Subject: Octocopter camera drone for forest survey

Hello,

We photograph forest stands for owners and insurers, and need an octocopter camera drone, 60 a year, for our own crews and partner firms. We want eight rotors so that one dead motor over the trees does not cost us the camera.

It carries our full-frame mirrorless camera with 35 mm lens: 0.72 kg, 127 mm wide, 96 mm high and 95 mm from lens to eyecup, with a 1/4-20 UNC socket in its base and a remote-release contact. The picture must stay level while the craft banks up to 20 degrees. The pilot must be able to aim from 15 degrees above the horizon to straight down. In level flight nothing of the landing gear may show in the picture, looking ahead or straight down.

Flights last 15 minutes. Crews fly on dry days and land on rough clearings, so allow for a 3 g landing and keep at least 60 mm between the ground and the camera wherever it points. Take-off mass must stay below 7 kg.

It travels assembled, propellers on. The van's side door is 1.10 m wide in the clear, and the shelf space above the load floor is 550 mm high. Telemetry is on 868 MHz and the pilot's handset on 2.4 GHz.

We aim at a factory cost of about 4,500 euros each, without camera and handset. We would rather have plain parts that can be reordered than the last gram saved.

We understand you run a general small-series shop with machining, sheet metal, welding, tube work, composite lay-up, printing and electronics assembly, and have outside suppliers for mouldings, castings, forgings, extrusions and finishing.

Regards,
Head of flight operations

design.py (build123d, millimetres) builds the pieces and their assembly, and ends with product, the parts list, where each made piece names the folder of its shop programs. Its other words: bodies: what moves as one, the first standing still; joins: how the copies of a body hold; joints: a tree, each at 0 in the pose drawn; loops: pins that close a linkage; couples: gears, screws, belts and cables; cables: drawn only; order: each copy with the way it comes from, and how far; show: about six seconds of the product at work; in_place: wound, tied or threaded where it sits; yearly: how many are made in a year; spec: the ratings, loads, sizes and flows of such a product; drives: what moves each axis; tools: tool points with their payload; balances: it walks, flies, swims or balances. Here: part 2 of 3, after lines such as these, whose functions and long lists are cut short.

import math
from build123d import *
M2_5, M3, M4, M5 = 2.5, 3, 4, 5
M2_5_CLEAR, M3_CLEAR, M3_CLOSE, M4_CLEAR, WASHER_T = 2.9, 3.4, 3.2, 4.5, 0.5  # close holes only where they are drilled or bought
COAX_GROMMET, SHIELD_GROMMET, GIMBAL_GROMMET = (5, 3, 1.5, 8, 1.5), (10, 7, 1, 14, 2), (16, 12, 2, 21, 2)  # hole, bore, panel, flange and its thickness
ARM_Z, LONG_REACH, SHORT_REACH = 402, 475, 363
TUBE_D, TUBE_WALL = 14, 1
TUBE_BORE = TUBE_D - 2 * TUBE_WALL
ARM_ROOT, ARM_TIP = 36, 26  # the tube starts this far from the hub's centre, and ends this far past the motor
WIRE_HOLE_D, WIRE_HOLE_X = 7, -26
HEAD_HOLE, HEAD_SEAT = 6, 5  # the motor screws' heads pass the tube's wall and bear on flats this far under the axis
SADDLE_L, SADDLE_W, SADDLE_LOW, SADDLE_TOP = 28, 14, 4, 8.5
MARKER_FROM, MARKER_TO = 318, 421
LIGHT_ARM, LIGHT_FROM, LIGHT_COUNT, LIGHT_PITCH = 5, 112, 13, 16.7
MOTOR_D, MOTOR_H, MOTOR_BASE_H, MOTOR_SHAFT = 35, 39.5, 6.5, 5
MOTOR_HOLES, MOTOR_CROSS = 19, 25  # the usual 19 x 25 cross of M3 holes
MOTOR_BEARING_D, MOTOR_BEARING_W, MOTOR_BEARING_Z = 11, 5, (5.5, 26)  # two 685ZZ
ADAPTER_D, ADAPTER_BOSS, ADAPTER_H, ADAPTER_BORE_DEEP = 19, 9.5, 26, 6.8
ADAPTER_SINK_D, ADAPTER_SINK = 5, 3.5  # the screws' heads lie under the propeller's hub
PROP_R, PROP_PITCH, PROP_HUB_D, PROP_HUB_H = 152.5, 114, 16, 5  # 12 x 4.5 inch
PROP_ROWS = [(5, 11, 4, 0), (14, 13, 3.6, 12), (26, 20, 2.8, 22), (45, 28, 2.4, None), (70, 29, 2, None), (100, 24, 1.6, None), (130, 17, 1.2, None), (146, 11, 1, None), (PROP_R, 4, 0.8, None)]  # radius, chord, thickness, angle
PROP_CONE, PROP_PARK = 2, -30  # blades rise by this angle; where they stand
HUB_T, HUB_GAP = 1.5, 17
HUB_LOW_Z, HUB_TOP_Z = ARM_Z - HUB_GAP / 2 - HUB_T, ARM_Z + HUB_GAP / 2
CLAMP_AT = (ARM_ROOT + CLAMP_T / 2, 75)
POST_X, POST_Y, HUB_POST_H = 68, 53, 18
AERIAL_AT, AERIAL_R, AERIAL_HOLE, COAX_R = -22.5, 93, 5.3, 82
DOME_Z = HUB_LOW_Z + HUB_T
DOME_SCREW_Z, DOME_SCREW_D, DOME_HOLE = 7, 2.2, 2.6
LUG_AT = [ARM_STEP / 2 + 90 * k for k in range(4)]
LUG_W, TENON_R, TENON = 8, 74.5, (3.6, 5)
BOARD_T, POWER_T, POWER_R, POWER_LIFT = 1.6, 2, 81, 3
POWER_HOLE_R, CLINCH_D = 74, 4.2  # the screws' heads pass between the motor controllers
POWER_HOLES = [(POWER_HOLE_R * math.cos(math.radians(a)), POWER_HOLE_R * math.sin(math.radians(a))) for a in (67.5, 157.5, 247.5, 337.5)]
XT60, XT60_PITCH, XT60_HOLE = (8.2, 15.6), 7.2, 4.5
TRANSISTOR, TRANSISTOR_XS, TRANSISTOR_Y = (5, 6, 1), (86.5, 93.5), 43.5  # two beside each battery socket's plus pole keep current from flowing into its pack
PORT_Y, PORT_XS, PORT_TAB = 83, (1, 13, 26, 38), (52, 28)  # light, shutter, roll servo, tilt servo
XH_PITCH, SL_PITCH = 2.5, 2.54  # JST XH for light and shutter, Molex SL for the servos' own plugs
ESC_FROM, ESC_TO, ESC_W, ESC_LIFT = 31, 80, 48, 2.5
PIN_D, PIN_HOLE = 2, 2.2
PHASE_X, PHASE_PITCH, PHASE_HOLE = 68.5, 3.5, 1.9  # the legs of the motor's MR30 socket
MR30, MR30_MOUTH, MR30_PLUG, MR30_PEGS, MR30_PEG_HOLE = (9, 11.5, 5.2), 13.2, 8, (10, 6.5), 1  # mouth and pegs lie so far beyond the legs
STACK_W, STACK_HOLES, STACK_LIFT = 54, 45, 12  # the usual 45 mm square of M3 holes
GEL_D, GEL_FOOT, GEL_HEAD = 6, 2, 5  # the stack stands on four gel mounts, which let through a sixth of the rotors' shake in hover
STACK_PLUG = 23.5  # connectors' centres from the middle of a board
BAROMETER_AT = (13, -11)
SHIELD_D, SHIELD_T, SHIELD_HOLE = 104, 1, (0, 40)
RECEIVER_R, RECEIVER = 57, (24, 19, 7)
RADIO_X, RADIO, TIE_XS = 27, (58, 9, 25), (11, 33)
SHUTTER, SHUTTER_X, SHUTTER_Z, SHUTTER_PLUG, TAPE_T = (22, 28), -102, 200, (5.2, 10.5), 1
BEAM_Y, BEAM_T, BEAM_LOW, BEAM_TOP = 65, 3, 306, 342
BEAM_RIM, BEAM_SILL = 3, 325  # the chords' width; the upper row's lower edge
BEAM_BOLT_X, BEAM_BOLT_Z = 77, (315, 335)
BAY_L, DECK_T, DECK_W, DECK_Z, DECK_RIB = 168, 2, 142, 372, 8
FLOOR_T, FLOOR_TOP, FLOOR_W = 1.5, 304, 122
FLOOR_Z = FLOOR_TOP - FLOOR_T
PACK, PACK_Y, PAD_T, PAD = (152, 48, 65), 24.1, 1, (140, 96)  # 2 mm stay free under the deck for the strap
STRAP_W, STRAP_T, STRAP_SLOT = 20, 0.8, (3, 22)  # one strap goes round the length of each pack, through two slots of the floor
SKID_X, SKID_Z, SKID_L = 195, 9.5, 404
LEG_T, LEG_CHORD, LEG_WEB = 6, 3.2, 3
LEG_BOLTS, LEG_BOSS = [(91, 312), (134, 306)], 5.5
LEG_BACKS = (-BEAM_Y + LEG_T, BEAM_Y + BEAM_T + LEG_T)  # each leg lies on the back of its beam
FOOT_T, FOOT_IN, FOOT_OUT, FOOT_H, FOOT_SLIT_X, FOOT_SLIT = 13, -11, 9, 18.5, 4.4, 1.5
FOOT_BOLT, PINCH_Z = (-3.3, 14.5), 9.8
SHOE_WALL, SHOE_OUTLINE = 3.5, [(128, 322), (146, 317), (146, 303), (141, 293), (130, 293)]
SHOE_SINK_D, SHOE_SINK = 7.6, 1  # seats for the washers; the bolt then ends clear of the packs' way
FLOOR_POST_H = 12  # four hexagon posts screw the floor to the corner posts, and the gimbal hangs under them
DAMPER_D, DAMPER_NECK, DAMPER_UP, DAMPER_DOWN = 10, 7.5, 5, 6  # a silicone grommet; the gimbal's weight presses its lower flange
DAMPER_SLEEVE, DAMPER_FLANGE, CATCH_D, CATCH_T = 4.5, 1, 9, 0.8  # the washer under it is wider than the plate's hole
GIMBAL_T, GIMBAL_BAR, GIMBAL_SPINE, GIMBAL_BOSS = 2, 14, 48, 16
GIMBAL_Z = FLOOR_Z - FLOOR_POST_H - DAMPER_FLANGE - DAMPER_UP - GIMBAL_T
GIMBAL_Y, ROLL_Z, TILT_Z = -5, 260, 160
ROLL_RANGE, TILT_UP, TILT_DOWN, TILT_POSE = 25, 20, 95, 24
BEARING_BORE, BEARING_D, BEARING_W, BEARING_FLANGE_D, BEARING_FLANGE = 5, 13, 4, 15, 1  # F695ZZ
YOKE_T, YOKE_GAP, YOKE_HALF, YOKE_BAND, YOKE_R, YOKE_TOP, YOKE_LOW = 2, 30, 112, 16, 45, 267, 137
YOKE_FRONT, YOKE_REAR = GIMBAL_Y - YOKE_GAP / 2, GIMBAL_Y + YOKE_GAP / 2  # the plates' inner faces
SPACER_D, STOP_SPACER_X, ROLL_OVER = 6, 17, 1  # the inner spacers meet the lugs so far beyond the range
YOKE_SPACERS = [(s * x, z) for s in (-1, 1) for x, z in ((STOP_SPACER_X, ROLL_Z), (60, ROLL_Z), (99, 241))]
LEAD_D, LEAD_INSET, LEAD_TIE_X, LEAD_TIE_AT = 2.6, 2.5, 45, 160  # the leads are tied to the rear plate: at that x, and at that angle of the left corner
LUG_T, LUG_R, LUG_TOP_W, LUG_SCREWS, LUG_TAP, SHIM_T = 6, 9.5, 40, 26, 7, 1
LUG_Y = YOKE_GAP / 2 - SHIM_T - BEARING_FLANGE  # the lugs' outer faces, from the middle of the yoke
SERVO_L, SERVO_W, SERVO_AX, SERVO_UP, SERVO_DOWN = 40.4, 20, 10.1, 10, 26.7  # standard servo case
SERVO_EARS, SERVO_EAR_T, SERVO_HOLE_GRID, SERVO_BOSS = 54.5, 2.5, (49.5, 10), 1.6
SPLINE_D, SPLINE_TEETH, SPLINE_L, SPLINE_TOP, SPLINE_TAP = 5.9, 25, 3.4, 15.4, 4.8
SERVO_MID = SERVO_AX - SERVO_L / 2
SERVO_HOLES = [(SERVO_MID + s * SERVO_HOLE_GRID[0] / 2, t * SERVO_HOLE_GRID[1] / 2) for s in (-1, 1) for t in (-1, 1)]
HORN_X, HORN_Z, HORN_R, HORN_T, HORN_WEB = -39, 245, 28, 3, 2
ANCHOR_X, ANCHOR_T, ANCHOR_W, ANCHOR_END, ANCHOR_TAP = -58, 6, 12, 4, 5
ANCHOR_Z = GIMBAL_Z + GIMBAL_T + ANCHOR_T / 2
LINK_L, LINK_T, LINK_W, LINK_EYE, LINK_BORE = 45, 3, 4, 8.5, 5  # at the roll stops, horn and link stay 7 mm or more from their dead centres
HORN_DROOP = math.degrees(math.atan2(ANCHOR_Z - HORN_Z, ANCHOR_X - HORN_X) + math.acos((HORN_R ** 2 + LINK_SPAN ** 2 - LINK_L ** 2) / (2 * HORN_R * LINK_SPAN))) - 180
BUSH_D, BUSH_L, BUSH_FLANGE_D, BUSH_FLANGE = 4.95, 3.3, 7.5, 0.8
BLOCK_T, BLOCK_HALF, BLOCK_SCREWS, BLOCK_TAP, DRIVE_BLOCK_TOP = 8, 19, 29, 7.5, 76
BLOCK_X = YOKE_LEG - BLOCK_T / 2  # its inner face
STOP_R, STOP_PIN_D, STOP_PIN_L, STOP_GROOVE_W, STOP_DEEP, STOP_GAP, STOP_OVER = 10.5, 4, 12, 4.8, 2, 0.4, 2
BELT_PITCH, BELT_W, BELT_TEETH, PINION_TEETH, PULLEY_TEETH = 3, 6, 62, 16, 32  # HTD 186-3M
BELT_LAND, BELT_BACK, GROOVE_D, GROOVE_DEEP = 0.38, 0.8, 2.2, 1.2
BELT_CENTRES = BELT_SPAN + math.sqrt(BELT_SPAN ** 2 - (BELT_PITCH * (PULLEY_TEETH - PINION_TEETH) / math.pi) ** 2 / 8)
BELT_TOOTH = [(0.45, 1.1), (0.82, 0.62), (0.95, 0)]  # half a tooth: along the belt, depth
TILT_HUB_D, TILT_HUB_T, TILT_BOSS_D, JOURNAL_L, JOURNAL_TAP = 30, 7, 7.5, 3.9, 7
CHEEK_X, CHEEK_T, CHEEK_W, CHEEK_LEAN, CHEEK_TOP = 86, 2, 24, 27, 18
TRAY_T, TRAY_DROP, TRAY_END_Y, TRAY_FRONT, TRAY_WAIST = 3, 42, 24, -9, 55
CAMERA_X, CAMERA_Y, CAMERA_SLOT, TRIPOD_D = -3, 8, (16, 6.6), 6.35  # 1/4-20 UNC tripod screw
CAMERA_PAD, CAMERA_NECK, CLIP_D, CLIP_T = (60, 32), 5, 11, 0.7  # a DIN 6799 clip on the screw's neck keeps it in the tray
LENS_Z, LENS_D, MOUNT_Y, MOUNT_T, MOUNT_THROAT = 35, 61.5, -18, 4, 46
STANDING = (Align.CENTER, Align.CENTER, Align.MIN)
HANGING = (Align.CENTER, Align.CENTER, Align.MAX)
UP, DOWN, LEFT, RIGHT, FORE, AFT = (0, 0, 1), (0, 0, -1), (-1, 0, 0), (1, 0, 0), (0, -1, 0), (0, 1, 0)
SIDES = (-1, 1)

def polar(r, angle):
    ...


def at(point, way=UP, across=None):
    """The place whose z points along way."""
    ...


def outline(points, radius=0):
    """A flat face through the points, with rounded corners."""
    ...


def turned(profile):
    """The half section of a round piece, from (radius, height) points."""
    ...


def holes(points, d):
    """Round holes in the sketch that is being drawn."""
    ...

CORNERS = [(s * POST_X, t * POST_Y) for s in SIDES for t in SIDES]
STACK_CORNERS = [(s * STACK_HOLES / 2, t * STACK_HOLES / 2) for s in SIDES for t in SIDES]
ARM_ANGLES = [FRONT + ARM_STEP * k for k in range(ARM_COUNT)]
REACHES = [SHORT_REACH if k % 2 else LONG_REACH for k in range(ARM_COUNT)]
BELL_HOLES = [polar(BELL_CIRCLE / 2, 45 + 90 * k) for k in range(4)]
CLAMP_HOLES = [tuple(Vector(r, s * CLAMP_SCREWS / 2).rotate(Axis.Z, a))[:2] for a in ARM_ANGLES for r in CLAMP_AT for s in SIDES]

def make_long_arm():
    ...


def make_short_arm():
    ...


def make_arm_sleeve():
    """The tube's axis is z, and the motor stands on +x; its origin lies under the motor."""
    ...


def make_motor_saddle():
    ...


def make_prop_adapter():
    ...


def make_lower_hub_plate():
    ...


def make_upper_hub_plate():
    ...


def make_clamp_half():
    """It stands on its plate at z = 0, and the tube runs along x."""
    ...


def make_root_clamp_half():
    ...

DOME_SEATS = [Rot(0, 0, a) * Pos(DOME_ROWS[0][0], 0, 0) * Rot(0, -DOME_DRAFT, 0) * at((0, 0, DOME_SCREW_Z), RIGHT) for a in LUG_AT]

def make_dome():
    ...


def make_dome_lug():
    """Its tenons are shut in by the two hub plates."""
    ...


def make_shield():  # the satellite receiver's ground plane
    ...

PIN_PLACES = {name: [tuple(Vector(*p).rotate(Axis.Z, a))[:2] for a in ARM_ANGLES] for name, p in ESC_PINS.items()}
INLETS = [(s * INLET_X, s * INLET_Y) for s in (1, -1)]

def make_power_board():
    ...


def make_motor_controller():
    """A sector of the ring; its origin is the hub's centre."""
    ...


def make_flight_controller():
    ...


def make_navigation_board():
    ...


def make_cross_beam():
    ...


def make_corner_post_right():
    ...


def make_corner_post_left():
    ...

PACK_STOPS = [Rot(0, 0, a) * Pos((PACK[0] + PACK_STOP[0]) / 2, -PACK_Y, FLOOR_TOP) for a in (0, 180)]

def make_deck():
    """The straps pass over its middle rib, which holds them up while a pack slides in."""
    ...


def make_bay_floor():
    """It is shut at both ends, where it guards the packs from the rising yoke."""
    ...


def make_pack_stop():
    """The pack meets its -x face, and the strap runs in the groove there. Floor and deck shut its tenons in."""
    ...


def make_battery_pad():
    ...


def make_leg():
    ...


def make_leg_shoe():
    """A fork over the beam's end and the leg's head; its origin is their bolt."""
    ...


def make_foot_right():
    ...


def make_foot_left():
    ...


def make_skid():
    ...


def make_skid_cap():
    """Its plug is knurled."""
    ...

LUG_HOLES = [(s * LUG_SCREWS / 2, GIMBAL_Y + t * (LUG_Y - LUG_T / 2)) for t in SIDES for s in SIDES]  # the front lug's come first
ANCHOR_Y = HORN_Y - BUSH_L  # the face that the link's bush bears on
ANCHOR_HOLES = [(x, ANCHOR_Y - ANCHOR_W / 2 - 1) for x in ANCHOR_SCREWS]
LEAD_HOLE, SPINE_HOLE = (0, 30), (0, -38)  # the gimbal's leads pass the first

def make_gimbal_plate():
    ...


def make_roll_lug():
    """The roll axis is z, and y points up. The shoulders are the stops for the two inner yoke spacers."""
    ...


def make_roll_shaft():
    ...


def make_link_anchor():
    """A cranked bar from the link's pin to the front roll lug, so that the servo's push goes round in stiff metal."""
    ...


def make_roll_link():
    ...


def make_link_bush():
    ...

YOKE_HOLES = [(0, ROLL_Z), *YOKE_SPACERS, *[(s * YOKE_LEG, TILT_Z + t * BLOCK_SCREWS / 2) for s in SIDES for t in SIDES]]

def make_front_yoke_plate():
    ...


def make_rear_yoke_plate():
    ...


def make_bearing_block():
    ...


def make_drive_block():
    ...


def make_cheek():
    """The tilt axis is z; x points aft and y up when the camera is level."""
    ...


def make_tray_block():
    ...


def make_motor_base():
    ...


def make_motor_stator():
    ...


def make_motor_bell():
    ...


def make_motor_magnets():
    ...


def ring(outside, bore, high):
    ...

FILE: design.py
def make_motor_collar():
    """The collar and circlip that keep the shaft in."""
    shaft, top = MOTOR_SHAFT / 2 - 0.01, MOTOR_BEARING_Z[0] - 0.05
    with BuildPart() as collar:
        revolve(turned([(shaft, 1.3), (4, 1.3), (4, 2), (4.6, 2), (4.6, top - 0.5), (3.4, top - 0.5), (3.4, top), (shaft, top)]), Axis.Z)
    return collar.part


def propeller(hand):
    """hand 1 lifts when it turns anticlockwise."""
    def section(r, chord, thick, angle):
        angle = math.degrees(math.atan2(PROP_PITCH, 2 * math.pi * r)) if angle is None else angle
        rise = PROP_HUB_H / 2 + (r - PROP_ROWS[0][0]) * math.tan(math.radians(PROP_CONE))
        points = [Vector(r, hand * u * chord, v * thick).rotate(Axis.X, hand * angle) + (0, 0, rise) for u, v in ((0.45, 0), (0.3, 0.45), (-0.1, 0.5), (-0.55, 0), (-0.1, -0.25), (0.3, -0.35))]
        return Face(Wire([Edge.make_spline(points[:4]), Edge.make_spline(points[3:] + points[:1])]))

    with BuildPart() as prop:
        blade = loft([section(*row) for row in PROP_ROWS])
        add(blade.rotate(Axis.Z, 180))
        Cylinder(PROP_HUB_D / 2, PROP_HUB_H, align=STANDING)
        Hole(M5 / 2 + 0.03)
    return prop.part


def ribs(length, count):
    """The outside of a plug, from its tip to z = 0, with its barbed ribs as they sit in a tube."""
    root, tip, pitch = TUBE_BORE / 2 - 0.6, TUBE_BORE / 2 + 0.02, length / (count + 0.5)
    return [(r, (k + share) * pitch - length) for k in range(count) for r, share in ((root, 0), (tip, 0.5), (tip, 0.8), (root, 0.8))] + [(root, 0)]


def make_tube_bush():
    """Keeps the motor's wires off the tube's sawn edge."""
    with BuildPart() as bush:
        revolve(turned([(4.5, 0.2), (4.5, -6), *ribs(6, 2), (TUBE_D / 2, 0), (TUBE_D / 2, 0.8), (5.1, 0.8)]), Axis.Z)
    return bush.part


def make_grommet():
    """As it sits in the underside of a tube that runs along x."""
    with BuildPart() as grommet:
        for d, inner, outer in ((WIRE_HOLE_D + 2.5, TUBE_D / 2, TUBE_D / 2 + 1), (WIRE_HOLE_D, TUBE_BORE / 2, TUBE_D / 2), (WIRE_HOLE_D + 1.2, TUBE_BORE / 2 - 0.7, TUBE_BORE / 2)):
            with BuildPart(mode=Mode.PRIVATE) as layer:
                Cylinder(outer, 2 * d, rotation=(0, 90, 0))
                Cylinder(inner, 2 * d, rotation=(0, 90, 0), mode=Mode.SUBTRACT)
                Cylinder(d / 2, TUBE_D, align=HANGING, mode=Mode.INTERSECT)
            add(layer.part)
        Hole(WIRE_HOLE_D / 2 - 0.7)
    return grommet.part


def plate_grommet(hole, bore, panel, flange, thick):
    """The plate lies below z = 0."""
    with BuildPart() as grommet:
        with Locations((0, 0, thick / 2), (0, 0, -panel - thick / 2)):
            Cylinder(flange / 2, thick)
        fillet(grommet.edges().filter_by(GeomType.CIRCLE), 0.4 * thick)
        Cylinder(hole / 2, panel, align=HANGING)
        Hole(bore / 2)
        fillet(grommet.edges().filter_by(GeomType.CIRCLE).filter_by(lambda e: abs(e.radius - bore / 2) < 0.01), 0.2 * thick)
    return grommet.part


def make_light_strip():
    with BuildPart() as strip:
        Box(LIGHT_COUNT * LIGHT_PITCH, 5, 0.5, align=(Align.MIN, Align.CENTER, Align.MAX))
        with Locations(*[((k + 0.5) * LIGHT_PITCH, 0, -0.5) for k in range(LIGHT_COUNT)]):
            Box(3.5, 2.8, 1.8, align=HANGING)
    return strip.part


# ---------------------------------------------------------------- bought: gimbal drives
def make_servo_case():
    with BuildPart() as case:
        with BuildSketch(Plane.XY.offset(-SERVO_DOWN)):
            with Locations((SERVO_MID, 0)):
                RectangleRounded(SERVO_L, SERVO_W, 1)
        extrude(amount=SERVO_UP + SERVO_DOWN)
        for z in (5, -18):  # seams between lid, middle and floor
            with BuildSketch(Plane.XY.offset(z)):
                with Locations((SERVO_MID, 0)):
                    Rectangle(SERVO_L + 1, SERVO_W + 1)
                    RectangleRounded(SERVO_L - 0.5, SERVO_W - 0.5, 1, mode=Mode.SUBTRACT)
            extrude(amount=0.3, mode=Mode.SUBTRACT)
        with BuildSketch():
            with Locations((SERVO_MID, 0)):
                RectangleRounded(SERVO_EARS, SERVO_W, 1.6)
            add(holes(SERVO_HOLES, 4.4), mode=Mode.SUBTRACT)
        extrude(amount=SERVO_EAR_T)
        with BuildSketch(Plane.XY.offset(SERVO_UP)):
            Circle(6.5)
            with Locations((-8, 0)):
                Circle(5)
        extrude(amount=SERVO_BOSS)
        with Locations((0, 0, SERVO_UP + SERVO_BOSS)):
            Hole(SPLINE_D / 2 + 0.2, 2)
    return case.part


def spline_socket():
    """The section that fits the servo's 25-tooth spline."""
    with BuildSketch(mode=Mode.PRIVATE) as socket:
        Circle(SPLINE_D / 2 + 0.01)
        with PolarLocations(SPLINE_D / 2, SPLINE_TEETH):
            Rectangle(0.5, 0.28, mode=Mode.SUBTRACT)
    return socket.sketch


def make_servo_output():
    with BuildPart() as output:
        with Locations((0, 0, SPLINE_TOP)):
            Cylinder(SPLINE_D / 2, SPLINE_TOP - SERVO_UP - SERVO_BOSS + 2, align=HANGING)
            with PolarLocations(SPLINE_D / 2, SPLINE_TEETH):
                Box(0.1 * SPLINE_D, 1.3 * SPLINE_D / SPLINE_TEETH, SPLINE_L, align=HANGING, mode=Mode.SUBTRACT)
            Hole(M3 / 2, SPLINE_TAP)
    return output.part


def make_servo_horn():
    """Its origin is the end of the spline."""
    with BuildPart() as horn:
        with BuildSketch(Plane.XY.offset(HORN_WEB)):
            with Locations((-HORN_R / 2, 0)):
                SlotCenterToCenter(HORN_R, 8)
            add(holes([(-HORN_R * k / 4, 0) for k in (2, 3, 4)], M3), mode=Mode.SUBTRACT)
        extrude(amount=-HORN_T)
        with Locations((0, 0, HORN_WEB)):
            Cylinder(5.5, HORN_WEB + SPLINE_L - 0.1, align=HANGING)
        extrude(spline_socket(), amount=-SPLINE_L, mode=Mode.SUBTRACT)
        Hole(M3_CLOSE / 2)
    return horn.part


PINION_WEB = 2.5
PINION_MID = BLOCK_X + BLOCK_T + SERVO_EAR_T - SPLINE_TOP - (CHEEK_X + CHEEK_T + TILT_HUB_T / 2)  # the belt's middle, beyond the spline's end


def make_servo_pulley():
    r = PINION_TEETH * BELT_PITCH / (2 * math.pi) - BELT_LAND
    with BuildPart() as pulley:
        with BuildSketch(Plane.XY.offset(PINION_MID)):
            Circle(r)
            with PolarLocations(r - GROOVE_DEEP + GROOVE_D / 2, PINION_TEETH):
                Circle(GROOVE_D / 2, mode=Mode.SUBTRACT)
        extrude(amount=TILT_HUB_T / 2, both=True)
        with Locations(*[(0, 0, PINION_MID + s * (TILT_HUB_T / 2 + 0.4)) for s in SIDES]):
            Cylinder(r + 1.8, 0.8)
        Cylinder(5, SPLINE_L - 0.1, align=HANGING)
        extrude(spline_socket(), amount=-SPLINE_L, mode=Mode.SUBTRACT)
        Hole(M3_CLOSE / 2)
        with Locations((0, 0, PINION_WEB)):
            Cylinder(3.5, 10, align=STANDING, mode=Mode.SUBTRACT)
    return pulley.part


def make_tilt_belt():
    """Round the large pulley at the origin and the small one on +x."""
    big, small = [n * BELT_PITCH / (2 * math.pi) for n in (PULLEY_TEETH, PINION_TEETH)]
    lean = math.asin((big - small) / BELT_CENTRES)
    wrap, run = big * (math.pi / 2 + lean), BELT_CENTRES * math.cos(lean)
    half = wrap + run + small * (math.pi / 2 - lean)

    def point(s, out):
        """s along the pitch line from the far side of the large pulley, and out beyond that line."""
        s = (s + half) % (2 * half) - half
        side, s = math.copysign(1, s), abs(s)
        if s < wrap:
            return -(big + out) * math.cos(s / big), side * (big + out) * math.sin(s / big)
        if s < wrap + run:
            return (big + out) * math.sin(lean) + (s - wrap) * math.cos(lean), side * ((big + out) * math.cos(lean) - (s - wrap) * math.sin(lean))
        return BELT_CENTRES + (small + out) * math.cos((half - s) / small), side * (small + out) * math.sin((half - s) / small)

    tooth = [(-u, h) for u, h in BELT_TOOTH[::-1]] + BELT_TOOTH
    with BuildPart() as belt:
        with BuildSketch():
            with BuildLine():
                ThreePointArc(*[point(s, BELT_BACK) for s in (-wrap, 0, wrap)])
                ThreePointArc(*[point(s, BELT_BACK) for s in (wrap + run, half, -wrap - run)])
                for side in SIDES:
                    Line(point(side * wrap, BELT_BACK), point(side * (wrap + run), BELT_BACK))
            make_face()
            add(outline([point(2 * half * k / BELT_TEETH + u, 0.03 - BELT_LAND - h) for k in range(BELT_TEETH) for u, h in tooth]), mode=Mode.SUBTRACT)
        extrude(amount=BELT_W / 2, both=True)
    return belt.part


def make_bearing_outer_ring():
    """The flange stands on z = 0, and the rest lies below."""
    low = BEARING_FLANGE - BEARING_W
    with BuildPart() as outer:
        revolve(turned([(3.85, low + 0.3), (5.3, low + 0.3), (5.3, low), (BEARING_D / 2 - 0.2, low), (BEARING_D / 2, low + 0.2), (BEARING_D / 2, 0), (BEARING_FLANGE_D / 2, 0),
                        (BEARING_FLANGE_D / 2, BEARING_FLANGE), (5.3, BEARING_FLANGE), (5.3, BEARING_FLANGE - 0.3), (3.85, BEARING_FLANGE - 0.3)]), Axis.Z)
    return outer.part


def make_damper():
    """The gimbal plate lies on z = 0, in its groove."""
    r, neck, bore, top = DAMPER_D / 2, DAMPER_NECK / 2, DAMPER_SLEEVE / 2, GIMBAL_T + DAMPER_UP
    with BuildPart() as damper:
        revolve(turned([(bore, -DAMPER_DOWN), (r - 0.8, -DAMPER_DOWN), (r, -DAMPER_DOWN / 2), (r, 0), (neck, 0), (neck, GIMBAL_T), (r, GIMBAL_T), (r, top - DAMPER_UP / 2), (r - 0.8, top), (bore, top)]), Axis.Z)
    return damper.part


def make_damper_sleeve():
    """The screw clamps it, and not the silicone."""
    with BuildPart() as sleeve:
        with Locations((0, 0, GIMBAL_T + DAMPER_UP)):
            Cylinder(CATCH_D / 2, DAMPER_FLANGE, align=STANDING)
            Cylinder(DAMPER_SLEEVE / 2, DAMPER_UP + GIMBAL_T + DAMPER_DOWN, align=HANGING)
        Hole(M3_CLOSE / 2)
    return sleeve.part


# ---------------------------------------------------------------- bought: camera
def make_camera_body():
    """Its origin is the tripod socket, under the lens's axis; the lens looks toward -y."""
    left, right, back, shoulder = -78, 49, 20, 68
    with BuildPart() as body:
        with BuildSketch() as plan:
            Polygon((left, back), (left, -39), (-45, -39), (-45, MOUNT_Y + 3), (right, MOUNT_Y + 3), (right, back), align=None)
            fillet(plan.vertices().group_by(Axis.Y)[0], 13)
            fillet(plan.vertices().filter_by(lambda v: v.Y > MOUNT_Y), 6)
        extrude(amount=shoulder)
        extrude(Plane.YZ * outline([(-45, 54), (-45, 75), (-10, 75), (-12, shoulder)]), amount=left - 1, mode=Mode.SUBTRACT)  # the grip slopes toward the shutter button
        fillet(body.faces().sort_by(Axis.Z)[0].outer_wire().edges(), 2)
        with BuildSketch(Plane.XY.offset(45)):  # seam between the grip's cover and the top cover
            with Locations((-42, 0)):
                Rectangle(40, 100, align=(Align.MAX, Align.CENTER))
            add(offset(plan.sketch, -0.5, mode=Mode.PRIVATE), mode=Mode.SUBTRACT)
        extrude(amount=0.6, mode=Mode.SUBTRACT)
        with BuildSketch(Plane.XZ.offset(40)):  # window of the remote control
            with Locations((-61.5, 24)):
                SlotOverall(9, 4, rotation=90)
        extrude(amount=-1.5, mode=Mode.SUBTRACT)
        with Locations(at((-30, MOUNT_Y + 3, 14), FORE)):  # lens release
            Cylinder(3.5, 3, align=STANDING)
        for z, width, fore, aft in ((shoulder - 1, 49, MOUNT_Y, back), (82, 40, MOUNT_Y - 1, back), (93, 24, -8, back)):  # the finder's hump
            with BuildSketch(Plane.XY.offset(z)):
                with Locations((0, (fore + aft) / 2)):
                    RectangleRounded(width, aft - fore, 2)
        loft(ruled=True)
        with Locations((0, 8, 93)):  # accessory shoe
            Box(21, 20, 2.5, align=STANDING)
            with Locations((0, 2, 1)):
                Box(16, 20, 2, align=STANDING, mode=Mode.SUBTRACT)
        with BuildSketch(Plane.XZ.offset(-back)):  # eyecup
            with Locations((0, 79)):
                RectangleRounded(40, 26, 8)
                RectangleRounded(22, 15, 3, mode=Mode.SUBTRACT)
        extrude(amount=-11)
        with BuildSketch(Plane.XZ.offset(-back)):  # screen
            with Locations((6, 31)):
                RectangleRounded(76, 52, 2)
        extrude(amount=-4)
        with BuildSketch(Plane.XZ.offset(-back)):  # thumb wheel
            with Locations((-52, 26)):
                Circle(10)
        extrude(amount=-2)
        with BuildSketch(Plane.XZ.offset(-MOUNT_Y)):  # the boss of the lens mount
            with Locations((0, LENS_Z)):
                Circle(LENS_D / 2 + 1)
        extrude(amount=-6)
        for x, y, d, high in ((-38, 4, 20, 7), (-65, 9, 18, 6)):  # fluted dials
            with BuildSketch(Plane.XY.offset(shoulder)):
                with Locations((x, y)):
                    Circle(d / 2)
                    with PolarLocations(d / 2, 18):
                        Rectangle(1, 1.2, mode=Mode.SUBTRACT)
            extrude(amount=high)
        with Locations((-52, -7, shoulder), (-65, -7, shoulder)):  # buttons
            Cylinder(3, 1.5, align=STANDING)
        with Locations(Location((-61, -26, 60), (23, 0, 0))):  # shutter button in its switch
            Cylinder(8, 4.5, align=STANDING)
            Cylinder(4.5, 6, align=STANDING)
        with Locations((-61, -31, 50)):  # front dial
            Cylinder(9.5, 3.5)
        with Locations(at((right, -2, 57), RIGHT), at((left, -2, 57), LEFT)):  # strap eyes
            Cylinder(2.5, 3, align=STANDING)
        Cylinder(TRIPOD_D / 2, 6, align=STANDING, mode=Mode.SUBTRACT)
        with Locations(at((0, MOUNT_Y, LENS_Z), FORE)):  # the mount's seat and the throat to the sensor
            add(make_lens_mount(), mode=Mode.SUBTRACT)
            Cylinder(MOUNT_THROAT / 2 + 2, 14, align=HANGING, mode=Mode.SUBTRACT)
    return body.part


def make_lens_mount():
    """The E-mount ring; its collar is held in the body."""
    r, throat = LENS_D / 2 + 0.5, MOUNT_THROAT / 2
    with BuildPart(mode=Mode.PRIVATE) as mount:
        revolve(turned([(throat, MOUNT_T), (r, MOUNT_T), (r, 0), (27, 0), (27, -2), (29, -2), (29, -4), (throat + 2, -4), (throat + 2, 2), (throat, 2)]), Axis.Z)
    return mount.part


def make_lens():
    r, throat = LENS_D / 2, MOUNT_THROAT / 2
    with BuildPart() as lens:
        revolve(turned([(0, -4), (throat + 1.5, -4), (throat + 1.5, 2 - MOUNT_T), (throat, 2 - MOUNT_T), (throat, 0), (r - 1, 0), (r - 1, 7), (r, 8), (r, 15), (r - 0.6, 15), (r - 0.6, 16), (r, 16), (r, 29), (r - 0.6, 29), (r - 0.6, 30), (r, 30), (r, 35), (r - 1.5, 37), (r - 3, 37),
                        (r - 3, 41), (r - 4, 42), (r - 7, 42), (r - 7, 40), (17, 39), (17, 37.5), (10, 36), (10, 35), (11.5, 35), (11.5, 33), (0, 33)]), Axis.Z)
        with BuildSketch(Plane.XY.offset(16)):  # the focus ring's ribs
            with PolarLocations(r, 48):
                Rectangle(0.8, 1.6)
        extrude(amount=13, mode=Mode.SUBTRACT)
    return lens.part


def make_lens_glass():
    with BuildPart() as glass:
        with BuildSketch(Plane.XZ):
            with BuildLine():
                Polyline((0, 36.5), (0, 33), (11.5, 33), (11.5, 35), (10, 35))
                RadiusArc((10, 35), (0, 36.5), -34)
            make_face()
        revolve(axis=Axis.Z)
    return glass.part


def make_camera_screw():
    with BuildPart() as screw:
        Cylinder(6, 2, align=STANDING)
        with BuildSketch(Plane.XY.offset(2)):
            Circle(10)
            with PolarLocations(10.4, 18):  # knurl
                Circle(1, mode=Mode.SUBTRACT)
        extrude(amount=5)
        Cylinder(CAMERA_NECK / 2, TRAY_T + PAD_T, align=HANGING)
        with Locations((0, 0, -TRAY_T - PAD_T)):
            Cylinder(TRIPOD_D / 2, 4.5, align=HANGING)
    return screw.part


def make_camera_clip():
    with BuildPart() as clip:
        with BuildSketch():
            Circle(CLIP_D / 2)
            Circle(CAMERA_NECK / 2, mode=Mode.SUBTRACT)
            Rectangle(CLIP_D, 0.82 * CAMERA_NECK, align=(Align.MIN, Align.CENTER), mode=Mode.SUBTRACT)
        extrude(amount=CLIP_T)
    return clip.part


# ---------------------------------------------------------------- bought: electrics
def block(size, radius):
    with BuildPart() as part:
        with BuildSketch():
            RectangleRounded(*size[:2], radius)
        extrude(amount=size[2])
    return part.part


def make_battery():
    with BuildPart() as pack:
        Box(*PACK, align=STANDING)
        fillet(pack.edges(), 2.5)
    return pack.part


def band(points, thick, wide):
    """A closed strap round the outline through the points."""
    with BuildPart() as strap:
        with BuildSketch():
            add(outline(points))
            offset(amount=thick)
            add(outline(points), mode=Mode.SUBTRACT)
        extrude(amount=wide / 2, both=True)
    return strap.part


def xt60_section(inset):
    """Two cut corners key the plug; they mark the minus pole."""
    w, l, cut = XT60[0] / 2 - inset, XT60[1] / 2 - inset, 2.5 - inset / 2
    return outline([(-w, -l + cut), (-w + cut, -l), (w - cut, -l), (w, -l + cut), (w, l), (-w, l)])


def make_battery_socket():
    with BuildPart() as socket:
        extrude(xt60_section(0), amount=16)
        extrude(Pos(0, 0, 16) * xt60_section(0.8), amount=-8, mode=Mode.SUBTRACT)
        with GridLocations(0, XT60_PITCH, 1, 2):  # solder legs
            Cylinder(XT60_HOLE / 2 - 0.15, POWER_T + 0.5, align=HANGING)
    return socket.part


def make_battery_plug():
    with BuildPart() as plug:
        extrude(Pos(0, 0, 16) * xt60_section(0), amount=8)
        extrude(Pos(0, 0, 16) * xt60_section(0.78), amount=-7.5)
    return plug.part


def mr30_section(inset):
    """Its round side keys the plug."""
    with BuildSketch(Plane.YZ.shift_origin((0, 0, MR30[2] / 2)), mode=Mode.PRIVATE) as section:
        Rectangle(MR30[1] - 2 * inset, MR30[2] - 2 * inset)
        fillet(section.vertices().group_by(Axis.X)[-1], 2.2 - inset)
    return section.sketch


def make_motor_socket():
    """Its origin is the middle leg, and its mouth looks toward +x."""
    mouth, mid = Pos(MR30_MOUTH, 0, 0), MR30[2] / 2
    with BuildPart() as socket:
        extrude(mouth * mr30_section(0), amount=MR30[0], dir=LEFT)
        extrude(mouth * mr30_section(0.6), amount=6, dir=LEFT, mode=Mode.SUBTRACT)
        with GridLocations(0, PHASE_PITCH, 1, 3):  # bent legs
            with Locations((0, 0, mid + 0.8)):
                Cylinder(PHASE_HOLE / 2 - 0.15, mid + BOARD_T + 1.3, align=HANGING)
                Box(MR30_MOUTH - MR30[0], 1.2, 1.6, align=(Align.MIN, Align.CENTER, Align.MAX))
        with Locations(*[(MR30_PEGS[0], s * MR30_PEGS[1], 1) for s in SIDES]):  # soldered pegs take the pull of the plug
            Cylinder(MR30_PEG_HOLE / 2 - 0.1, BOARD_T + 1.5, align=HANGING)
        with Locations((MR30_PEGS[0], 0, 0.5)):
            Box(1, 2 * MR30_PEGS[1], 1)
        extrude(mouth * mr30_section(0.6), amount=6, dir=LEFT, mode=Mode.SUBTRACT)
    return socket.part


def make_motor_plug():
    mouth = Pos(MR30_MOUTH, 0, 0)
    with BuildPart() as plug:
        extrude(mouth * mr30_section(0), amount=MR30_PLUG, dir=RIGHT)
        extrude(mouth * mr30_section(0.58), amount=5.5, dir=LEFT)
    return plug.part


def connector(width, depth, high, side):  # socket and plug are drawn as one
    """A keyed board socket with its plug in: the lead leaves toward -y (side entry) or upward."""
    with BuildPart() as part:
        Box(width, depth, high, align=STANDING)
        with Locations(at((0, -depth / 2, high / 2), FORE) if side else at((0, 0, high))):
            Box(width - 2, (high if side else depth) - 1.2, 2, align=STANDING)
            with Locations((0, (high if side else depth) / 2 - 0.9, 0)):
                Box(width / 3, 1, 2, align=STANDING)  # latch
    return part.part


def gh_connector(pins, side=True):
    return connector(1.25 * pins + 3.25, 4.2, 4.2, side)


def xh_connector(pins):
    return connector(XH_PITCH * pins + 2.4, 5.8, 7, False)


def make_solder_pin():
    with BuildPart() as pin:
        Cylinder(1.6, ESC_LIFT, align=STANDING)
        with Locations((0, 0, -POWER_T - 0.5)):
            Cylinder(PIN_D / 2, POWER_T + ESC_LIFT + BOARD_T + 1, align=STANDING)
    return pin.part


def make_barometer_foam():
    with BuildPart() as foam:
        Box(9, 9, 5, align=STANDING)
        Box(7, 7, 2, align=STANDING, mode=Mode.SUBTRACT)
    return foam.part


def make_satellite_receiver():
    with BuildPart() as receiver:
        add(block((36, 36, 5), 3))
        with Locations((0, 0, 5)):
            add(block((25, 25, 4), 2))  # ceramic aerial
    return receiver.part


def make_stub_aerial():
    with BuildPart() as aerial:
        revolve(turned([(0, -5), (M5 / 2, -5), (M5 / 2, HUB_T), (3.5, HUB_T), (3.5, 8), (2.2, 12), (1.8, 39), (1, 40), (0, 40)]), Axis.Z)
    return aerial.part


def make_telemetry_radio():
    with BuildPart() as radio:
        Box(*RADIO)
        fillet(radio.edges().filter_by(Axis.X), 0.8)
        with Locations((-RADIO[0] / 2, 0, 3)):  # the ribbon's plug
            Box(5, 5, 14, align=(Align.MAX, Align.CENTER, Align.CENTER))
    return radio.part


# ---------------------------------------------------------------- bought: fasteners
def screw(d, length, head_d, head_h, key, domed):
    with BuildPart() as part:
        with BuildSketch(Plane.XZ):
            with BuildLine():
                rim, crown = (head_d / 2, head_h * (0.15 if domed else 0.9)), (0.62 * key if domed else head_d / 2 - 0.1 * head_h, head_h)
                Polyline(crown, (0, head_h), (0, -length), (0.38 * d, -length), (d / 2, 0.12 * d - length), (d / 2, 0), (head_d / 2, 0), rim)
                RadiusArc(rim, crown, -0.6 * head_d) if domed else Line(rim, crown)
            make_face()
        revolve(axis=Axis.Z)
        with BuildSketch(Plane.XY.offset(head_h)):
            RegularPolygon(key / 2, 6, major_radius=False)
        extrude(amount=-0.6 * head_h, mode=Mode.SUBTRACT)
    return part.part


def button_screw(length, d=M3):
    return screw(d, length, 1.9 * d, 0.55 * d, {M3: 2, M4: 2.5}[d], True)


def cap_screw(length, d=M3):
    return screw(d, length, {M2_5: 4.5, M3: 5.5}[d], d, d - 0.5, False)


def hexagon_screw(length):
    with BuildPart() as part:
        Cylinder(M3 / 2, length, align=HANGING)
        chamfer(part.edges().sort_by(Axis.Z)[0], 0.35)
        with BuildSketch():
            RegularPolygon(2.75, 6, major_radius=False)
        extrude(amount=2)
    return part.part


def make_dome_screw():
    with BuildPart() as part:
        revolve(turned([(0, 1.6), (1.3, 1.6), (2, 0.9), (2, 0), (DOME_SCREW_D / 2, 0), (DOME_SCREW_D / 2, -4.8), (0.2, -6.5), (0, -6.5)]), Axis.Z)
        with Locations((0, 0, 1.6)):
            Box(2.2, 0.5, 1.6, mode=Mode.SUBTRACT)
            Box(0.5, 2.2, 1.6, mode=Mode.SUBTRACT)
    return part.part


def nut(d, flats, high, collar=0):
    with BuildPart() as part:
        with BuildSketch():
            RegularPolygon(flats / 2, 6, major_radius=False)
        extrude(amount=high)
        if collar:  # holds the nylon ring
            with Locations((0, 0, high)):
                Cone(0.47 * flats, 0.4 * flats, collar, align=STANDING)
        Hole(d / 2)
    return part.part


def standoff(length):
    """Male-female M3: the stud lies below z = 0."""
    with BuildPart() as part:
        with BuildSketch():
            RegularPolygon(2.75, 6, major_radius=False)
        extrude(amount=length)
        Cylinder(M3 / 2, 6, align=HANGING)
        with Locations((0, 0, length)):
            Hole(M3 / 2, 6)
    return part.part


def make_stack_damper():  # its steel ends and its gel are drawn as one
    """A hexagon at each end takes the spanner, so the gel is never twisted."""
    with BuildPart() as damper:
        Cylinder(GEL_D / 2 - 0.1, STACK_LIFT, align=STANDING)
        for z, high in ((0, GEL_FOOT), (STACK_LIFT - GEL_HEAD, GEL_HEAD)):
            with BuildSketch(Plane.XY.offset(z)):
                RegularPolygon(GEL_D / 2, 6, major_radius=False)
            extrude(amount=high)
        Cylinder(M3 / 2, 6, align=HANGING)
        with Locations((0, 0, STACK_LIFT)):
            Hole(M3 / 2, GEL_HEAD)
    return damper.part


def make_stop_pin():
    with BuildPart() as pin:
        Cylinder(STOP_PIN_D / 2, STOP_PIN_L, align=STANDING)
        fillet(pin.edges().sort_by(Axis.Z)[-1], 0.08 * STOP_PIN_D)
        chamfer(pin.edges().sort_by(Axis.Z)[0], 0.2)
    return pin.part


# ---------------------------------------------------------------- places
def upright(x, back, z=0, side=1, thick=0):
    """A plate that stands across the craft with its back at that y; side -1 turns it over, left for right."""
    return at((x, back, z), FORE) if side > 0 else at((x, back - thick, z), AFT, LEFT)


ARMS = [Pos(0, 0, ARM_Z) * Rot(0, 0, a) for a in ARM_ANGLES]
TIPS = [arm * Pos(reach, 0, 0) for arm, reach in zip(ARMS, REACHES)]
MOTORS = [tip * Pos(0, 0, SADDLE_TOP) for tip in TIPS]
BELLS = [Pos(motor.position) * Rot(0, 0, PROP_PARK) for motor in MOTORS]
PROPS = [bell * Pos(0, 0, MOTOR_H + ADAPTER_BOSS) for bell in BELLS]
DECK_TOP = DECK_Z + DECK_T
POWER_Z = DECK_TOP + POWER_LIFT
ESC_Z = POWER_Z + POWER_T + ESC_LIFT
HUB_FACE = HUB_TOP_Z + HUB_T
FLIGHT_Z = HUB_FACE + STACK_LIFT
NAVIGATION_Z = FLIGHT_Z + BOARD_T + STACK_LIFT
SHIELD_Z = NAVIGATION_Z + BOARD_T + STACK_LIFT
RECEIVER_PLACE = Rot(0, 0, AERIAL_AT) * Pos(RECEIVER_R, 0, HUB_FACE)
AERIAL_PLACE = Pos(*polar(AERIAL_R, AERIAL_AT), HUB_LOW_Z)
BEAM_BACKS = (-BEAM_Y, BEAM_Y + BEAM_T)
BEAM_FACE = BEAM_Y + BEAM_T

RADIO_PLACE = Pos(RADIO_X, -BEAM_FACE - RADIO[1] / 2, BEAM_SILL - RADIO[2] / 2)
PACK_Z = FLOOR_TOP + PAD_T
LEGS = [(s, back) for s in SIDES for back in LEG_BACKS]
SHOE_HALF = (BEAM_T + LEG_T + 0.1) / 2 + SHOE_WALL - SHOE_SINK
SHOE_Y = lambda back: back - (BEAM_T + LEG_T) / 2
FOOT_SEATS = [at((s * (SKID_X + FOOT_BOLT[0]), back - FOOT_T, SKID_Z + FOOT_BOLT[1]), FORE) for s, back in LEGS]
PINCHES = [(s, back - (FOOT_T + LEG_T) / 2, SKID_Z + PINCH_Z) for s, back in LEGS]
INLET_PLACES = [at((x, y, POWER_Z), DOWN, (math.copysign(1, x), 0, 0)) for x, y in INLETS]
PORTS = [at((x, PORT_Y, POWER_Z), DOWN) for x in PORT_XS]
PHASE_PLACES = [Rot(0, 0, a) * Pos(PHASE_X, 0, ESC_Z + BOARD_T) for a in ARM_ANGLES]
EDGE = lambda z, angle: Pos(0, 0, z + BOARD_T) * Rot(0, 0, angle + 90) * Pos(0, -STACK_PLUG, 0)  # a connector that looks toward angle
SHUTTER_PLACE = upright(SHUTTER_X, YOKE_REAR - TAPE_T, SHUTTER_Z)
SHUTTER_PLUGS = [SHUTTER_PLACE * Pos(s * SHUTTER_PLUG[0], SHUTTER_PLUG[1], BOARD_T) * Rot(0, 0, 180) for s in SIDES]
YOKE_CORNER = Pos(YOKE_R - YOKE_HALF, 0, YOKE_TOP - YOKE_R) * Rot(0, 180 - LEAD_TIE_AT, 0)
LEAD_TIES = [YOKE_CORNER * at((-YOKE_R, YOKE_REAR, 0), DOWN), at((LEAD_TIE_X, YOKE_REAR + YOKE_T, YOKE_TOP - YOKE_BAND), LEFT, UP)]  # x across the plate's band, y toward the lead, z along it
ROLL_SEATS = [at((0, GIMBAL_Y + s * LUG_Y, ROLL_Z), (0, s, 0), (-s, 0, 0)) for s in SIDES]
TILT_SEATS = [at((s * BLOCK_X, GIMBAL_Y, TILT_Z), (-s, 0, 0), (0, -s, 0)) for s in SIDES]
ROLL_SERVO = upright(HORN_X, YOKE_FRONT - YOKE_T, HORN_Z)
TILT_SERVO = at((BLOCK_X + BLOCK_T + SERVO_EAR_T, GIMBAL_Y, TILT_Z + BELT_CENTRES), LEFT, UP)
SERVO_SEATS = [ROLL_SERVO * Pos(x, y, SERVO_EAR_T) for x, y in SERVO_HOLES] + [TILT_SERVO * at((x, y, 0), DOWN) for x, y in SERVO_HOLES]
HORN = ROLL_SERVO * Rot(0, 0, HORN_DROOP)
LINK_PINS = [HORN * Pos(-HORN_R, 0, SPLINE_TOP + HORN_WEB), at((ANCHOR_X, ANCHOR_Y, ANCHOR_Z), AFT)]
LINK_FOOT = (LINK_PINS[0] * Pos(0, 0, (BUSH_L - LINK_T) / 2)).position
TRAY = Pos(0, GIMBAL_Y, TILT_Z) * Rot(TILT_POSE, 0, 0)
CHEEK_LINE = TRAY * at((0, 0, 0), RIGHT, AFT) * Rot(0, 0, CHEEK_LEAN - 90)  # x along the cheeks, z along the tilt axis
HUBS = [CHEEK_LINE * at((0, 0, s * (CHEEK_X + CHEEK_T)), (0, 0, s)) for s in SIDES]
CAMERA = TRAY * Pos(CAMERA_X, CAMERA_Y, PAD_T - TRAY_DROP)
LENS = CAMERA * at((0, MOUNT_Y - MOUNT_T, LENS_Z), FORE)

if __name__ == "__main__":
    long_arm, short_arm, sleeve, saddle, adapter = make_long_arm(), make_short_arm(), make_arm_sleeve(), make_motor_saddle(), make_prop_adapter()
    base, stator, bell, magnets, collar = make_motor_base(), make_motor_stator(), make_motor_bell(), make_motor_magnets(), make_motor_collar()
    motor_bearing, anticlockwise, clockwise = ring(MOTOR_BEARING_D, MOTOR_SHAFT + 0.04, MOTOR_BEARING_W), propeller(1), propeller(-1)
    grommet, root_clamp, clamp, dome_lug, dome_screw = make_grommet(), make_root_clamp_half(), make_clamp_half(), make_dome_lug(), make_dome_screw()
    controller, solder_pin, beam, leg, shoe, skid, cap = make_motor_controller(), make_solder_pin(), make_cross_beam(), make_leg(), make_leg_shoe(), make_skid(), make_skid_cap()
    post_right, post_left, foot_right, foot_left = make_corner_post_right(), make_corner_post_left(), make_foot_right(), make_foot_left()
    battery, battery_socket, battery_plug, pack_stop = make_battery(), make_battery_socket(), make_battery_plug(), make_pack_stop()
    motor_socket, motor_plug, damper, damper_sleeve, stack_damper = make_motor_socket(), make_motor_plug(), make_damper(), make_damper_sleeve(), make_stack_damper()
    roll_lug, bush, cheek, tray_block, servo_case, servo_output = make_roll_lug(), make_link_bush(), make_cheek(), make_tray_block(), make_servo_case(), make_servo_output()
    outer_ring, inner_ring, shim, spacer = make_bearing_outer_ring(), ring(7.6, BEARING_BORE, BEARING_W), ring(8, BEARING_BORE + 0.1, SHIM_T), ring(SPACER_D, M3, YOKE_GAP)
    m3 = {length: button_screw(length) for length in (6, 8, 10, 12, 14, 20)}
    motor_screw, adapter_screw, hub_screw, catch_washer = cap_screw(20), cap_screw(10, M2_5), hexagon_screw(8), ring(CATCH_D, M3_CLOSE, CATCH_T)
    m3x25, m4x8, lock_nut, prop_nut = cap_screw(25), button_screw(8, M4), nut(M3, 5.5, 2.4, 1.6), nut(M5, 8, 4.7, 1.5)
    prop_washer, washer, deck_standoff, tube_bush = ring(10, 5.3, 1), ring(7, M3_CLOSE, WASHER_T), ring(CLINCH_D, M3, DECK_T + POWER_LIFT), make_tube_bush()
    hub_post, floor_post, stack_standoff = standoff(HUB_POST_H), standoff(FLOOR_POST_H), standoff(STACK_LIFT)
    gh4, gh14, servo_connector, transistor = gh_connector(4), gh_connector(14, side=False), connector(4 * SL_PITCH, 5.1, 12, False), block(TRANSISTOR, 0.3)
    tie = band([(-BEAM_Y, BEAM_SILL), (-BEAM_FACE - RADIO[1], BEAM_SILL), (-BEAM_FACE - RADIO[1], BEAM_SILL - RADIO[2]), (-BEAM_FACE, BEAM_SILL - RADIO[2]), (-BEAM_Y, BEAM_LOW)], 1, 2.5)
    lead_tie = band([(0, -YOKE_T), (YOKE_BAND, -YOKE_T), (YOKE_BAND, 0), (LEAD_INSET + 1, LEAD_D), (LEAD_INSET - 1, LEAD_D), (0, 0)], 1, 2.5)
    strap_half = [(PACK[0] / 2, FLOOR_Z), (PACK[0] / 2, PACK_Z + PACK[2]), (DECK_RIB / 2, DECK_TOP)]
    strap = band(strap_half + [(-x, z) for x, z in strap_half[::-1]], STRAP_T, STRAP_W)
    assembly = Compound(children=[
        Pos(0, 0, FLOOR_Z) * make_bay_floor(),  # Bay floor-1
        Pos(0, 0, DECK_Z) * make_deck(),  # Deck-1
        *[Rot(0, 0, a) * Pos(POST_X, POST_Y, FLOOR_TOP) * post_right for a in (180, 0)],  # Corner post right
        *[Rot(0, 0, a) * Pos(-POST_X, POST_Y, FLOOR_TOP) * post_left for a in (180, 0)],  # Corner post left
        *[at((x, y, FLOOR_Z), DOWN) * floor_post for x, y in CORNERS],  # Floor post
        *[place * pack_stop for place in PACK_STOPS],  # Pack stop
        *[upright(0, back) * beam for back in BEAM_BACKS],  # Cross beam
        *[at((s * BEAM_BOLT_X, t * BEAM_FACE, z), (0, t, 0)) * m4x8 for t in SIDES for s in SIDES for z in BEAM_BOLT_Z],  # Beam screw
        Pos(0, 0, FLOOR_TOP) * make_battery_pad(),  # Battery pad-1
        *[Pos(0, s * PACK_Y, PACK_Z) * battery for s in SIDES],  # Battery
        *[upright(0, s * PACK_Y) * strap for s in SIDES],  # Battery strap
        RADIO_PLACE * make_telemetry_radio(),  # Telemetry radio-1
        *[at((x, 0, 0), RIGHT, AFT) * tie for x in TIE_XS],  # Cable tie

        *[upright(0, back, 0, s, LEG_T) * leg for s, back in LEGS],  # Leg
        *[upright(s * LEG_BOLTS[1][0], SHOE_Y(back), LEG_BOLTS[1][1], s) * shoe for s, back in LEGS],  # Leg shoe
        *[at((s * LEG_BOLTS[0][0], back - LEG_T - BEAM_T, LEG_BOLTS[0][1]), FORE) * m3[14] for s, back in LEGS],  # Leg screw
        *[at((s * LEG_BOLTS[1][0], SHOE_Y(back) + t * SHOE_HALF, LEG_BOLTS[1][1]), (0, t, 0)) * washer for t in SIDES for s, back in LEGS],  # Shoe washer
        *[at((s * LEG_BOLTS[1][0], SHOE_Y(back) - SHOE_HALF - WASHER_T, LEG_BOLTS[1][1]), FORE) * m3[20] for s, back in LEGS],  # Shoe screw
        *[at((s * LEG_BOLTS[0][0], back, LEG_BOLTS[0][1]), AFT) * lock_nut for s, back in LEGS],  # Leg nut
        *[at((s * LEG_BOLTS[1][0], SHOE_Y(back) + SHOE_HALF + WASHER_T, LEG_BOLTS[1][1]), AFT) * lock_nut for s, back in LEGS],  # Leg nut
        *[upright(-SKID_X, back, SKID_Z) * foot_left for back in LEG_BACKS],  # Foot left
        *[upright(SKID_X, back, SKID_Z) * foot_right for back in LEG_BACKS],  # Foot right
        *[seat * washer for seat in FOOT_SEATS],  # Foot washer
        *[seat * Pos(0, 0, WASHER_T) * m3[12] for seat in FOOT_SEATS],  # Foot screw
        *[at((s * (SKID_X + FOOT_OUT), y, z), (s, 0, 0)) * m3x25 for s, y, z in PINCHES],  # Pinch screw
        *[at((s * (SKID_X + FOOT_IN), y, z), (-s, 0, 0)) * lock_nut for s, y, z in PINCHES],  # Pinch nut
        *[upright(s * SKID_X, 0, SKID_Z) * skid for s in SIDES],  # Skid
        *[at((s * SKID_X, t * SKID_L / 2, SKID_Z), (0, t, 0)) * cap for t in SIDES for s in SIDES],  # Skid cap

        *[Pos(x, y, DECK_Z) * deck_standoff for x, y in POWER_HOLES],  # Deck standoff
        Pos(0, 0, POWER_Z) * make_power_board(),  # Power board-1
        *[Pos(x, y, POWER_Z + POWER_T) * m3[6] for x, y in POWER_HOLES],  # Power board screw
        *[Pos(x, y, POWER_Z + POWER_T) * solder_pin for places in PIN_PLACES.values() for x, y in places],  # Solder pin
        *[Pos(0, 0, ESC_Z) * Rot(0, 0, a) * controller for a in ARM_ANGLES],  # Motor controller
        *[place * motor_socket for place in PHASE_PLACES],  # Motor socket
        *[place * motor_plug for place in PHASE_PLACES],  # Motor plug
        *[place * battery_socket for place in INLET_PLACES],  # Battery socket
        *[Pos(s * x, -s * TRANSISTOR_Y, POWER_Z + POWER_T) * transistor for s in SIDES for x in TRANSISTOR_XS],  # Blocking transistor
        *[place * battery_plug for place in INLET_PLACES],  # Battery plug
        PORTS[0] * xh_connector(2),  # Light connector-1
        PORTS[1] * xh_connector(4),  # Shutter connector-1
        *[place * servo_connector for place in PORTS[2:]],  # Servo connector
        *[place * gh14 for place in (at((0, 0, POWER_Z + POWER_T)), at((0, 0, FLIGHT_Z), DOWN))],  # Harness connector

        *[Pos(x, y, DECK_TOP) * hub_post for x, y in CORNERS],  # Hub post
        Pos(0, 0, HUB_LOW_Z) * make_lower_hub_plate(),  # Lower hub plate-1
        *[Pos(x, y, DOME_Z) * m3[6] for x, y in CORNERS],  # Post screw
        *[arm * at((CLAMP_AT[0], 0, s * HUB_GAP / 2), (0, 0, -s)) * root_clamp for s in SIDES for arm in ARMS],  # Root clamp half
        *[arm * at((CLAMP_AT[1], 0, s * HUB_GAP / 2), (0, 0, -s)) * clamp for s in SIDES for arm in ARMS],  # Clamp half
        Pos(0, 0, HUB_TOP_Z) * make_upper_hub_plate(),  # Upper hub plate-1
        *[Pos(x, y, HUB_FACE) * m3x25 for x, y in CLAMP_HOLES],  # Clamp screw
        *[at((x, y, HUB_LOW_Z), DOWN) * lock_nut for x, y in CLAMP_HOLES],  # Clamp nut
        *[Rot(0, 0, a) * Pos(TENON_R, 0, DOME_Z) * dome_lug for a in LUG_AT],  # Dome lug
        Pos(0, 0, DOME_Z) * make_dome(),  # Dome-1
        *[Pos(0, 0, DOME_Z) * seat * dome_screw for seat in DOME_SEATS],  # Dome screw
        AERIAL_PLACE * make_stub_aerial(),  # Stub aerial-1
        AERIAL_PLACE * at((0, 0, 0), DOWN) * nut(M5, 8, 2.5),  # Aerial nut-1
        Pos(*polar(COAX_R, AERIAL_AT), HUB_LOW_Z + HUB_T) * plate_grommet(*COAX_GROMMET),  # Plate grommet-1

        *[Pos(x, y, HUB_FACE) * stack_damper for x, y in STACK_CORNERS],  # Stack damper
        *[at((x, y, HUB_TOP_Z), DOWN) * lock_nut for x, y in STACK_CORNERS],  # Stack nut
        *[Pos(x, y, z + BOARD_T) * stack_standoff for z in (FLIGHT_Z, NAVIGATION_Z) for x, y in STACK_CORNERS],  # High standoff
        Pos(0, 0, FLIGHT_Z) * make_flight_controller(),  # Flight controller-1
        Pos(*BAROMETER_AT, FLIGHT_Z + BOARD_T) * make_barometer_foam(),  # Barometer foam-1
        Pos(0, 0, NAVIGATION_Z) * make_navigation_board(),  # Navigation board-1
        *[place * gh4 for place in (EDGE(FLIGHT_Z, 0), EDGE(FLIGHT_Z, 180), EDGE(NAVIGATION_Z, 180), EDGE(NAVIGATION_Z, 90), SHUTTER_PLUGS[0])],  # Signal connector
        SHUTTER_PLUGS[1] * gh_connector(3),  # Camera connector-1
        EDGE(FLIGHT_Z, -90) * gh_connector(8),  # Ribbon connector-1
        Pos(0, 0, SHIELD_Z) * make_shield(),  # Shield-1
        Pos(*SHIELD_HOLE, SHIELD_Z + SHIELD_T) * plate_grommet(*SHIELD_GROMMET),  # Shield grommet-1
        *[Pos(x, y, SHIELD_Z + SHIELD_T) * m3[6] for x, y in STACK_CORNERS],  # Shield screw
        Pos(0, 0, SHIELD_Z + SHIELD_T) * make_satellite_receiver(),  # Satellite receiver-1
        RECEIVER_PLACE * block(RECEIVER, 1.5),  # Control receiver-1

        *[tip * long_arm for tip in TIPS[0::2]],  # Long arm
        *[tip * short_arm for tip in TIPS[1::2]],  # Short arm
        *[tip * at((0, 0, 0), RIGHT, UP) * sleeve for tip in TIPS],  # Arm sleeve
        *[arm * at((ARM_ROOT, 0, 0), LEFT) * tube_bush for arm in ARMS],  # Tube bush
        *[tip * Pos(WIRE_HOLE_X, 0, 0) * grommet for tip in TIPS],  # Grommet
        ARMS[0] * at((MARKER_FROM, 0, 0), RIGHT) * ring(TUBE_D + 0.8, TUBE_D, MARKER_TO - MARKER_FROM),  # Front marker-1
        ARMS[LIGHT_ARM] * Pos(LIGHT_FROM, 0, -TUBE_D / 2) * make_light_strip(),  # Light strip-1
        *[tip * saddle for tip in TIPS],  # Motor saddle
        *[tip * at((s * MOTOR_HOLES / 2, 0, -HEAD_SEAT), DOWN) * motor_screw for tip in TIPS for s in SIDES],  # Motor screw
        *[place * base for place in MOTORS],  # Motor base
        *[place * stator for place in MOTORS],  # Motor stator
        *[place * Pos(0, 0, z) * motor_bearing for place in MOTORS for z in MOTOR_BEARING_Z],  # Motor bearing
        *[place * bell for place in BELLS],  # Motor bell
        *[place * magnets for place in BELLS],  # Motor magnets
        *[place * collar for place in BELLS],  # Motor collar
        *[place * Pos(0, 0, MOTOR_H) * adapter for place in BELLS],  # Prop adapter
        *[place * Pos(x, y, -ADAPTER_SINK) * adapter_screw for place in PROPS for x, y in BELL_HOLES],  # Adapter screw
        *[place * anticlockwise for place in PROPS[0::2]],  # Propeller anticlockwise
        *[place * clockwise for place in PROPS[1::2]],  # Propeller clockwise
        *[place * Pos(0, 0, PROP_HUB_H) * prop_washer for place in PROPS],  # Prop washer
        *[place * Pos(0, 0, PROP_HUB_H + 1) * prop_nut for place in PROPS],  # Prop nut

        *[Pos(x, y, GIMBAL_Z) * damper for x, y in CORNERS],  # Damper
        *[Pos(x, y, GIMBAL_Z) * damper_sleeve for x, y in CORNERS],  # Damper sleeve
        Pos(0, 0, GIMBAL_Z) * make_gimbal_plate(),  # Gimbal plate-1
        Pos(*LEAD_HOLE, GIMBAL_Z + GIMBAL_T) * plate_grommet(*GIMBAL_GROMMET),  # Gimbal grommet-1
        *[at((x, y, GIMBAL_Z - DAMPER_DOWN), DOWN) * catch_washer for x, y in CORNERS],  # Damper washer
        *[at((x, y, GIMBAL_Z - DAMPER_DOWN - CATCH_T), DOWN) * m3[20] for x, y in CORNERS],  # Damper screw
        *[seat * Pos(0, 0, -LUG_T) * roll_lug for seat in ROLL_SEATS],  # Roll lug
        *[Pos(x, y, GIMBAL_Z + GIMBAL_T + ANCHOR_T) * m3[14] for x, y in LUG_HOLES[:2]],  # Front lug screw
        *[Pos(x, y, GIMBAL_Z + GIMBAL_T) * m3[8] for x, y in LUG_HOLES[2:]],  # Lug screw
        Pos(0, 0, GIMBAL_Z + GIMBAL_T) * make_link_anchor(),  # Link anchor-1
        *[at((x, y, GIMBAL_Z), DOWN) * m3[8] for x, y in ANCHOR_HOLES],  # Anchor screw
        *[seat * outer_ring for seat in ROLL_SEATS + TILT_SEATS],  # Bearing outer ring
        *[seat * Pos(0, 0, BEARING_FLANGE - BEARING_W) * inner_ring for seat in ROLL_SEATS + TILT_SEATS],  # Bearing inner ring
        *[seat * Pos(0, 0, BEARING_FLANGE) * shim for seat in ROLL_SEATS],  # Roll shim
        upright(0, GIMBAL_Y, ROLL_Z) * make_roll_shaft(),  # Roll shaft-1
        upright(0, YOKE_FRONT) * make_front_yoke_plate(),  # Front yoke plate-1
        upright(0, YOKE_REAR + YOKE_T) * make_rear_yoke_plate(),  # Rear yoke plate-1
        *[upright(x, YOKE_REAR, z) * spacer for x, z in YOKE_SPACERS],  # Yoke spacer
        *[at((x, GIMBAL_Y + s * (YOKE_GAP / 2 + YOKE_T), z), (0, s, 0)) * m3[8] for s in SIDES for x, z in YOKE_HOLES],  # Yoke screw
        TILT_SEATS[0] * make_bearing_block(),  # Bearing block-1
        TILT_SEATS[1] * make_drive_block(),  # Drive block-1
        *[place * servo_case for place in (ROLL_SERVO, TILT_SERVO)],  # Servo case
        *[place * servo_output for place in (HORN, TILT_SERVO)],  # Servo output
        *[ear * washer for ear in SERVO_SEATS],  # Servo washer
        *[ear * Pos(0, 0, WASHER_T) * m3[10] for ear in SERVO_SEATS],  # Servo screw
        *[ROLL_SERVO * at((x, y, -YOKE_T), DOWN) * lock_nut for x, y in SERVO_HOLES],  # Servo nut
        HORN * Pos(0, 0, SPLINE_TOP) * make_servo_horn(),  # Servo horn-1
        TILT_SERVO * Pos(0, 0, SPLINE_TOP) * make_servo_pulley(),  # Servo pulley-1
        *[place * Pos(0, 0, SPLINE_TOP + web) * m3[6] for place, web in ((ROLL_SERVO, HORN_WEB), (TILT_SERVO, PINION_WEB))],  # Spline screw
        at(LINK_FOOT, FORE, (ANCHOR_X - LINK_FOOT.X, 0, ANCHOR_Z - LINK_FOOT.Z)) * make_roll_link(),  # Roll link-1
        *[place * bush for place in LINK_PINS],  # Link bush
        *[place * Pos(0, 0, BUSH_L + BUSH_FLANGE) * m3[8] for place in LINK_PINS],  # Link screw
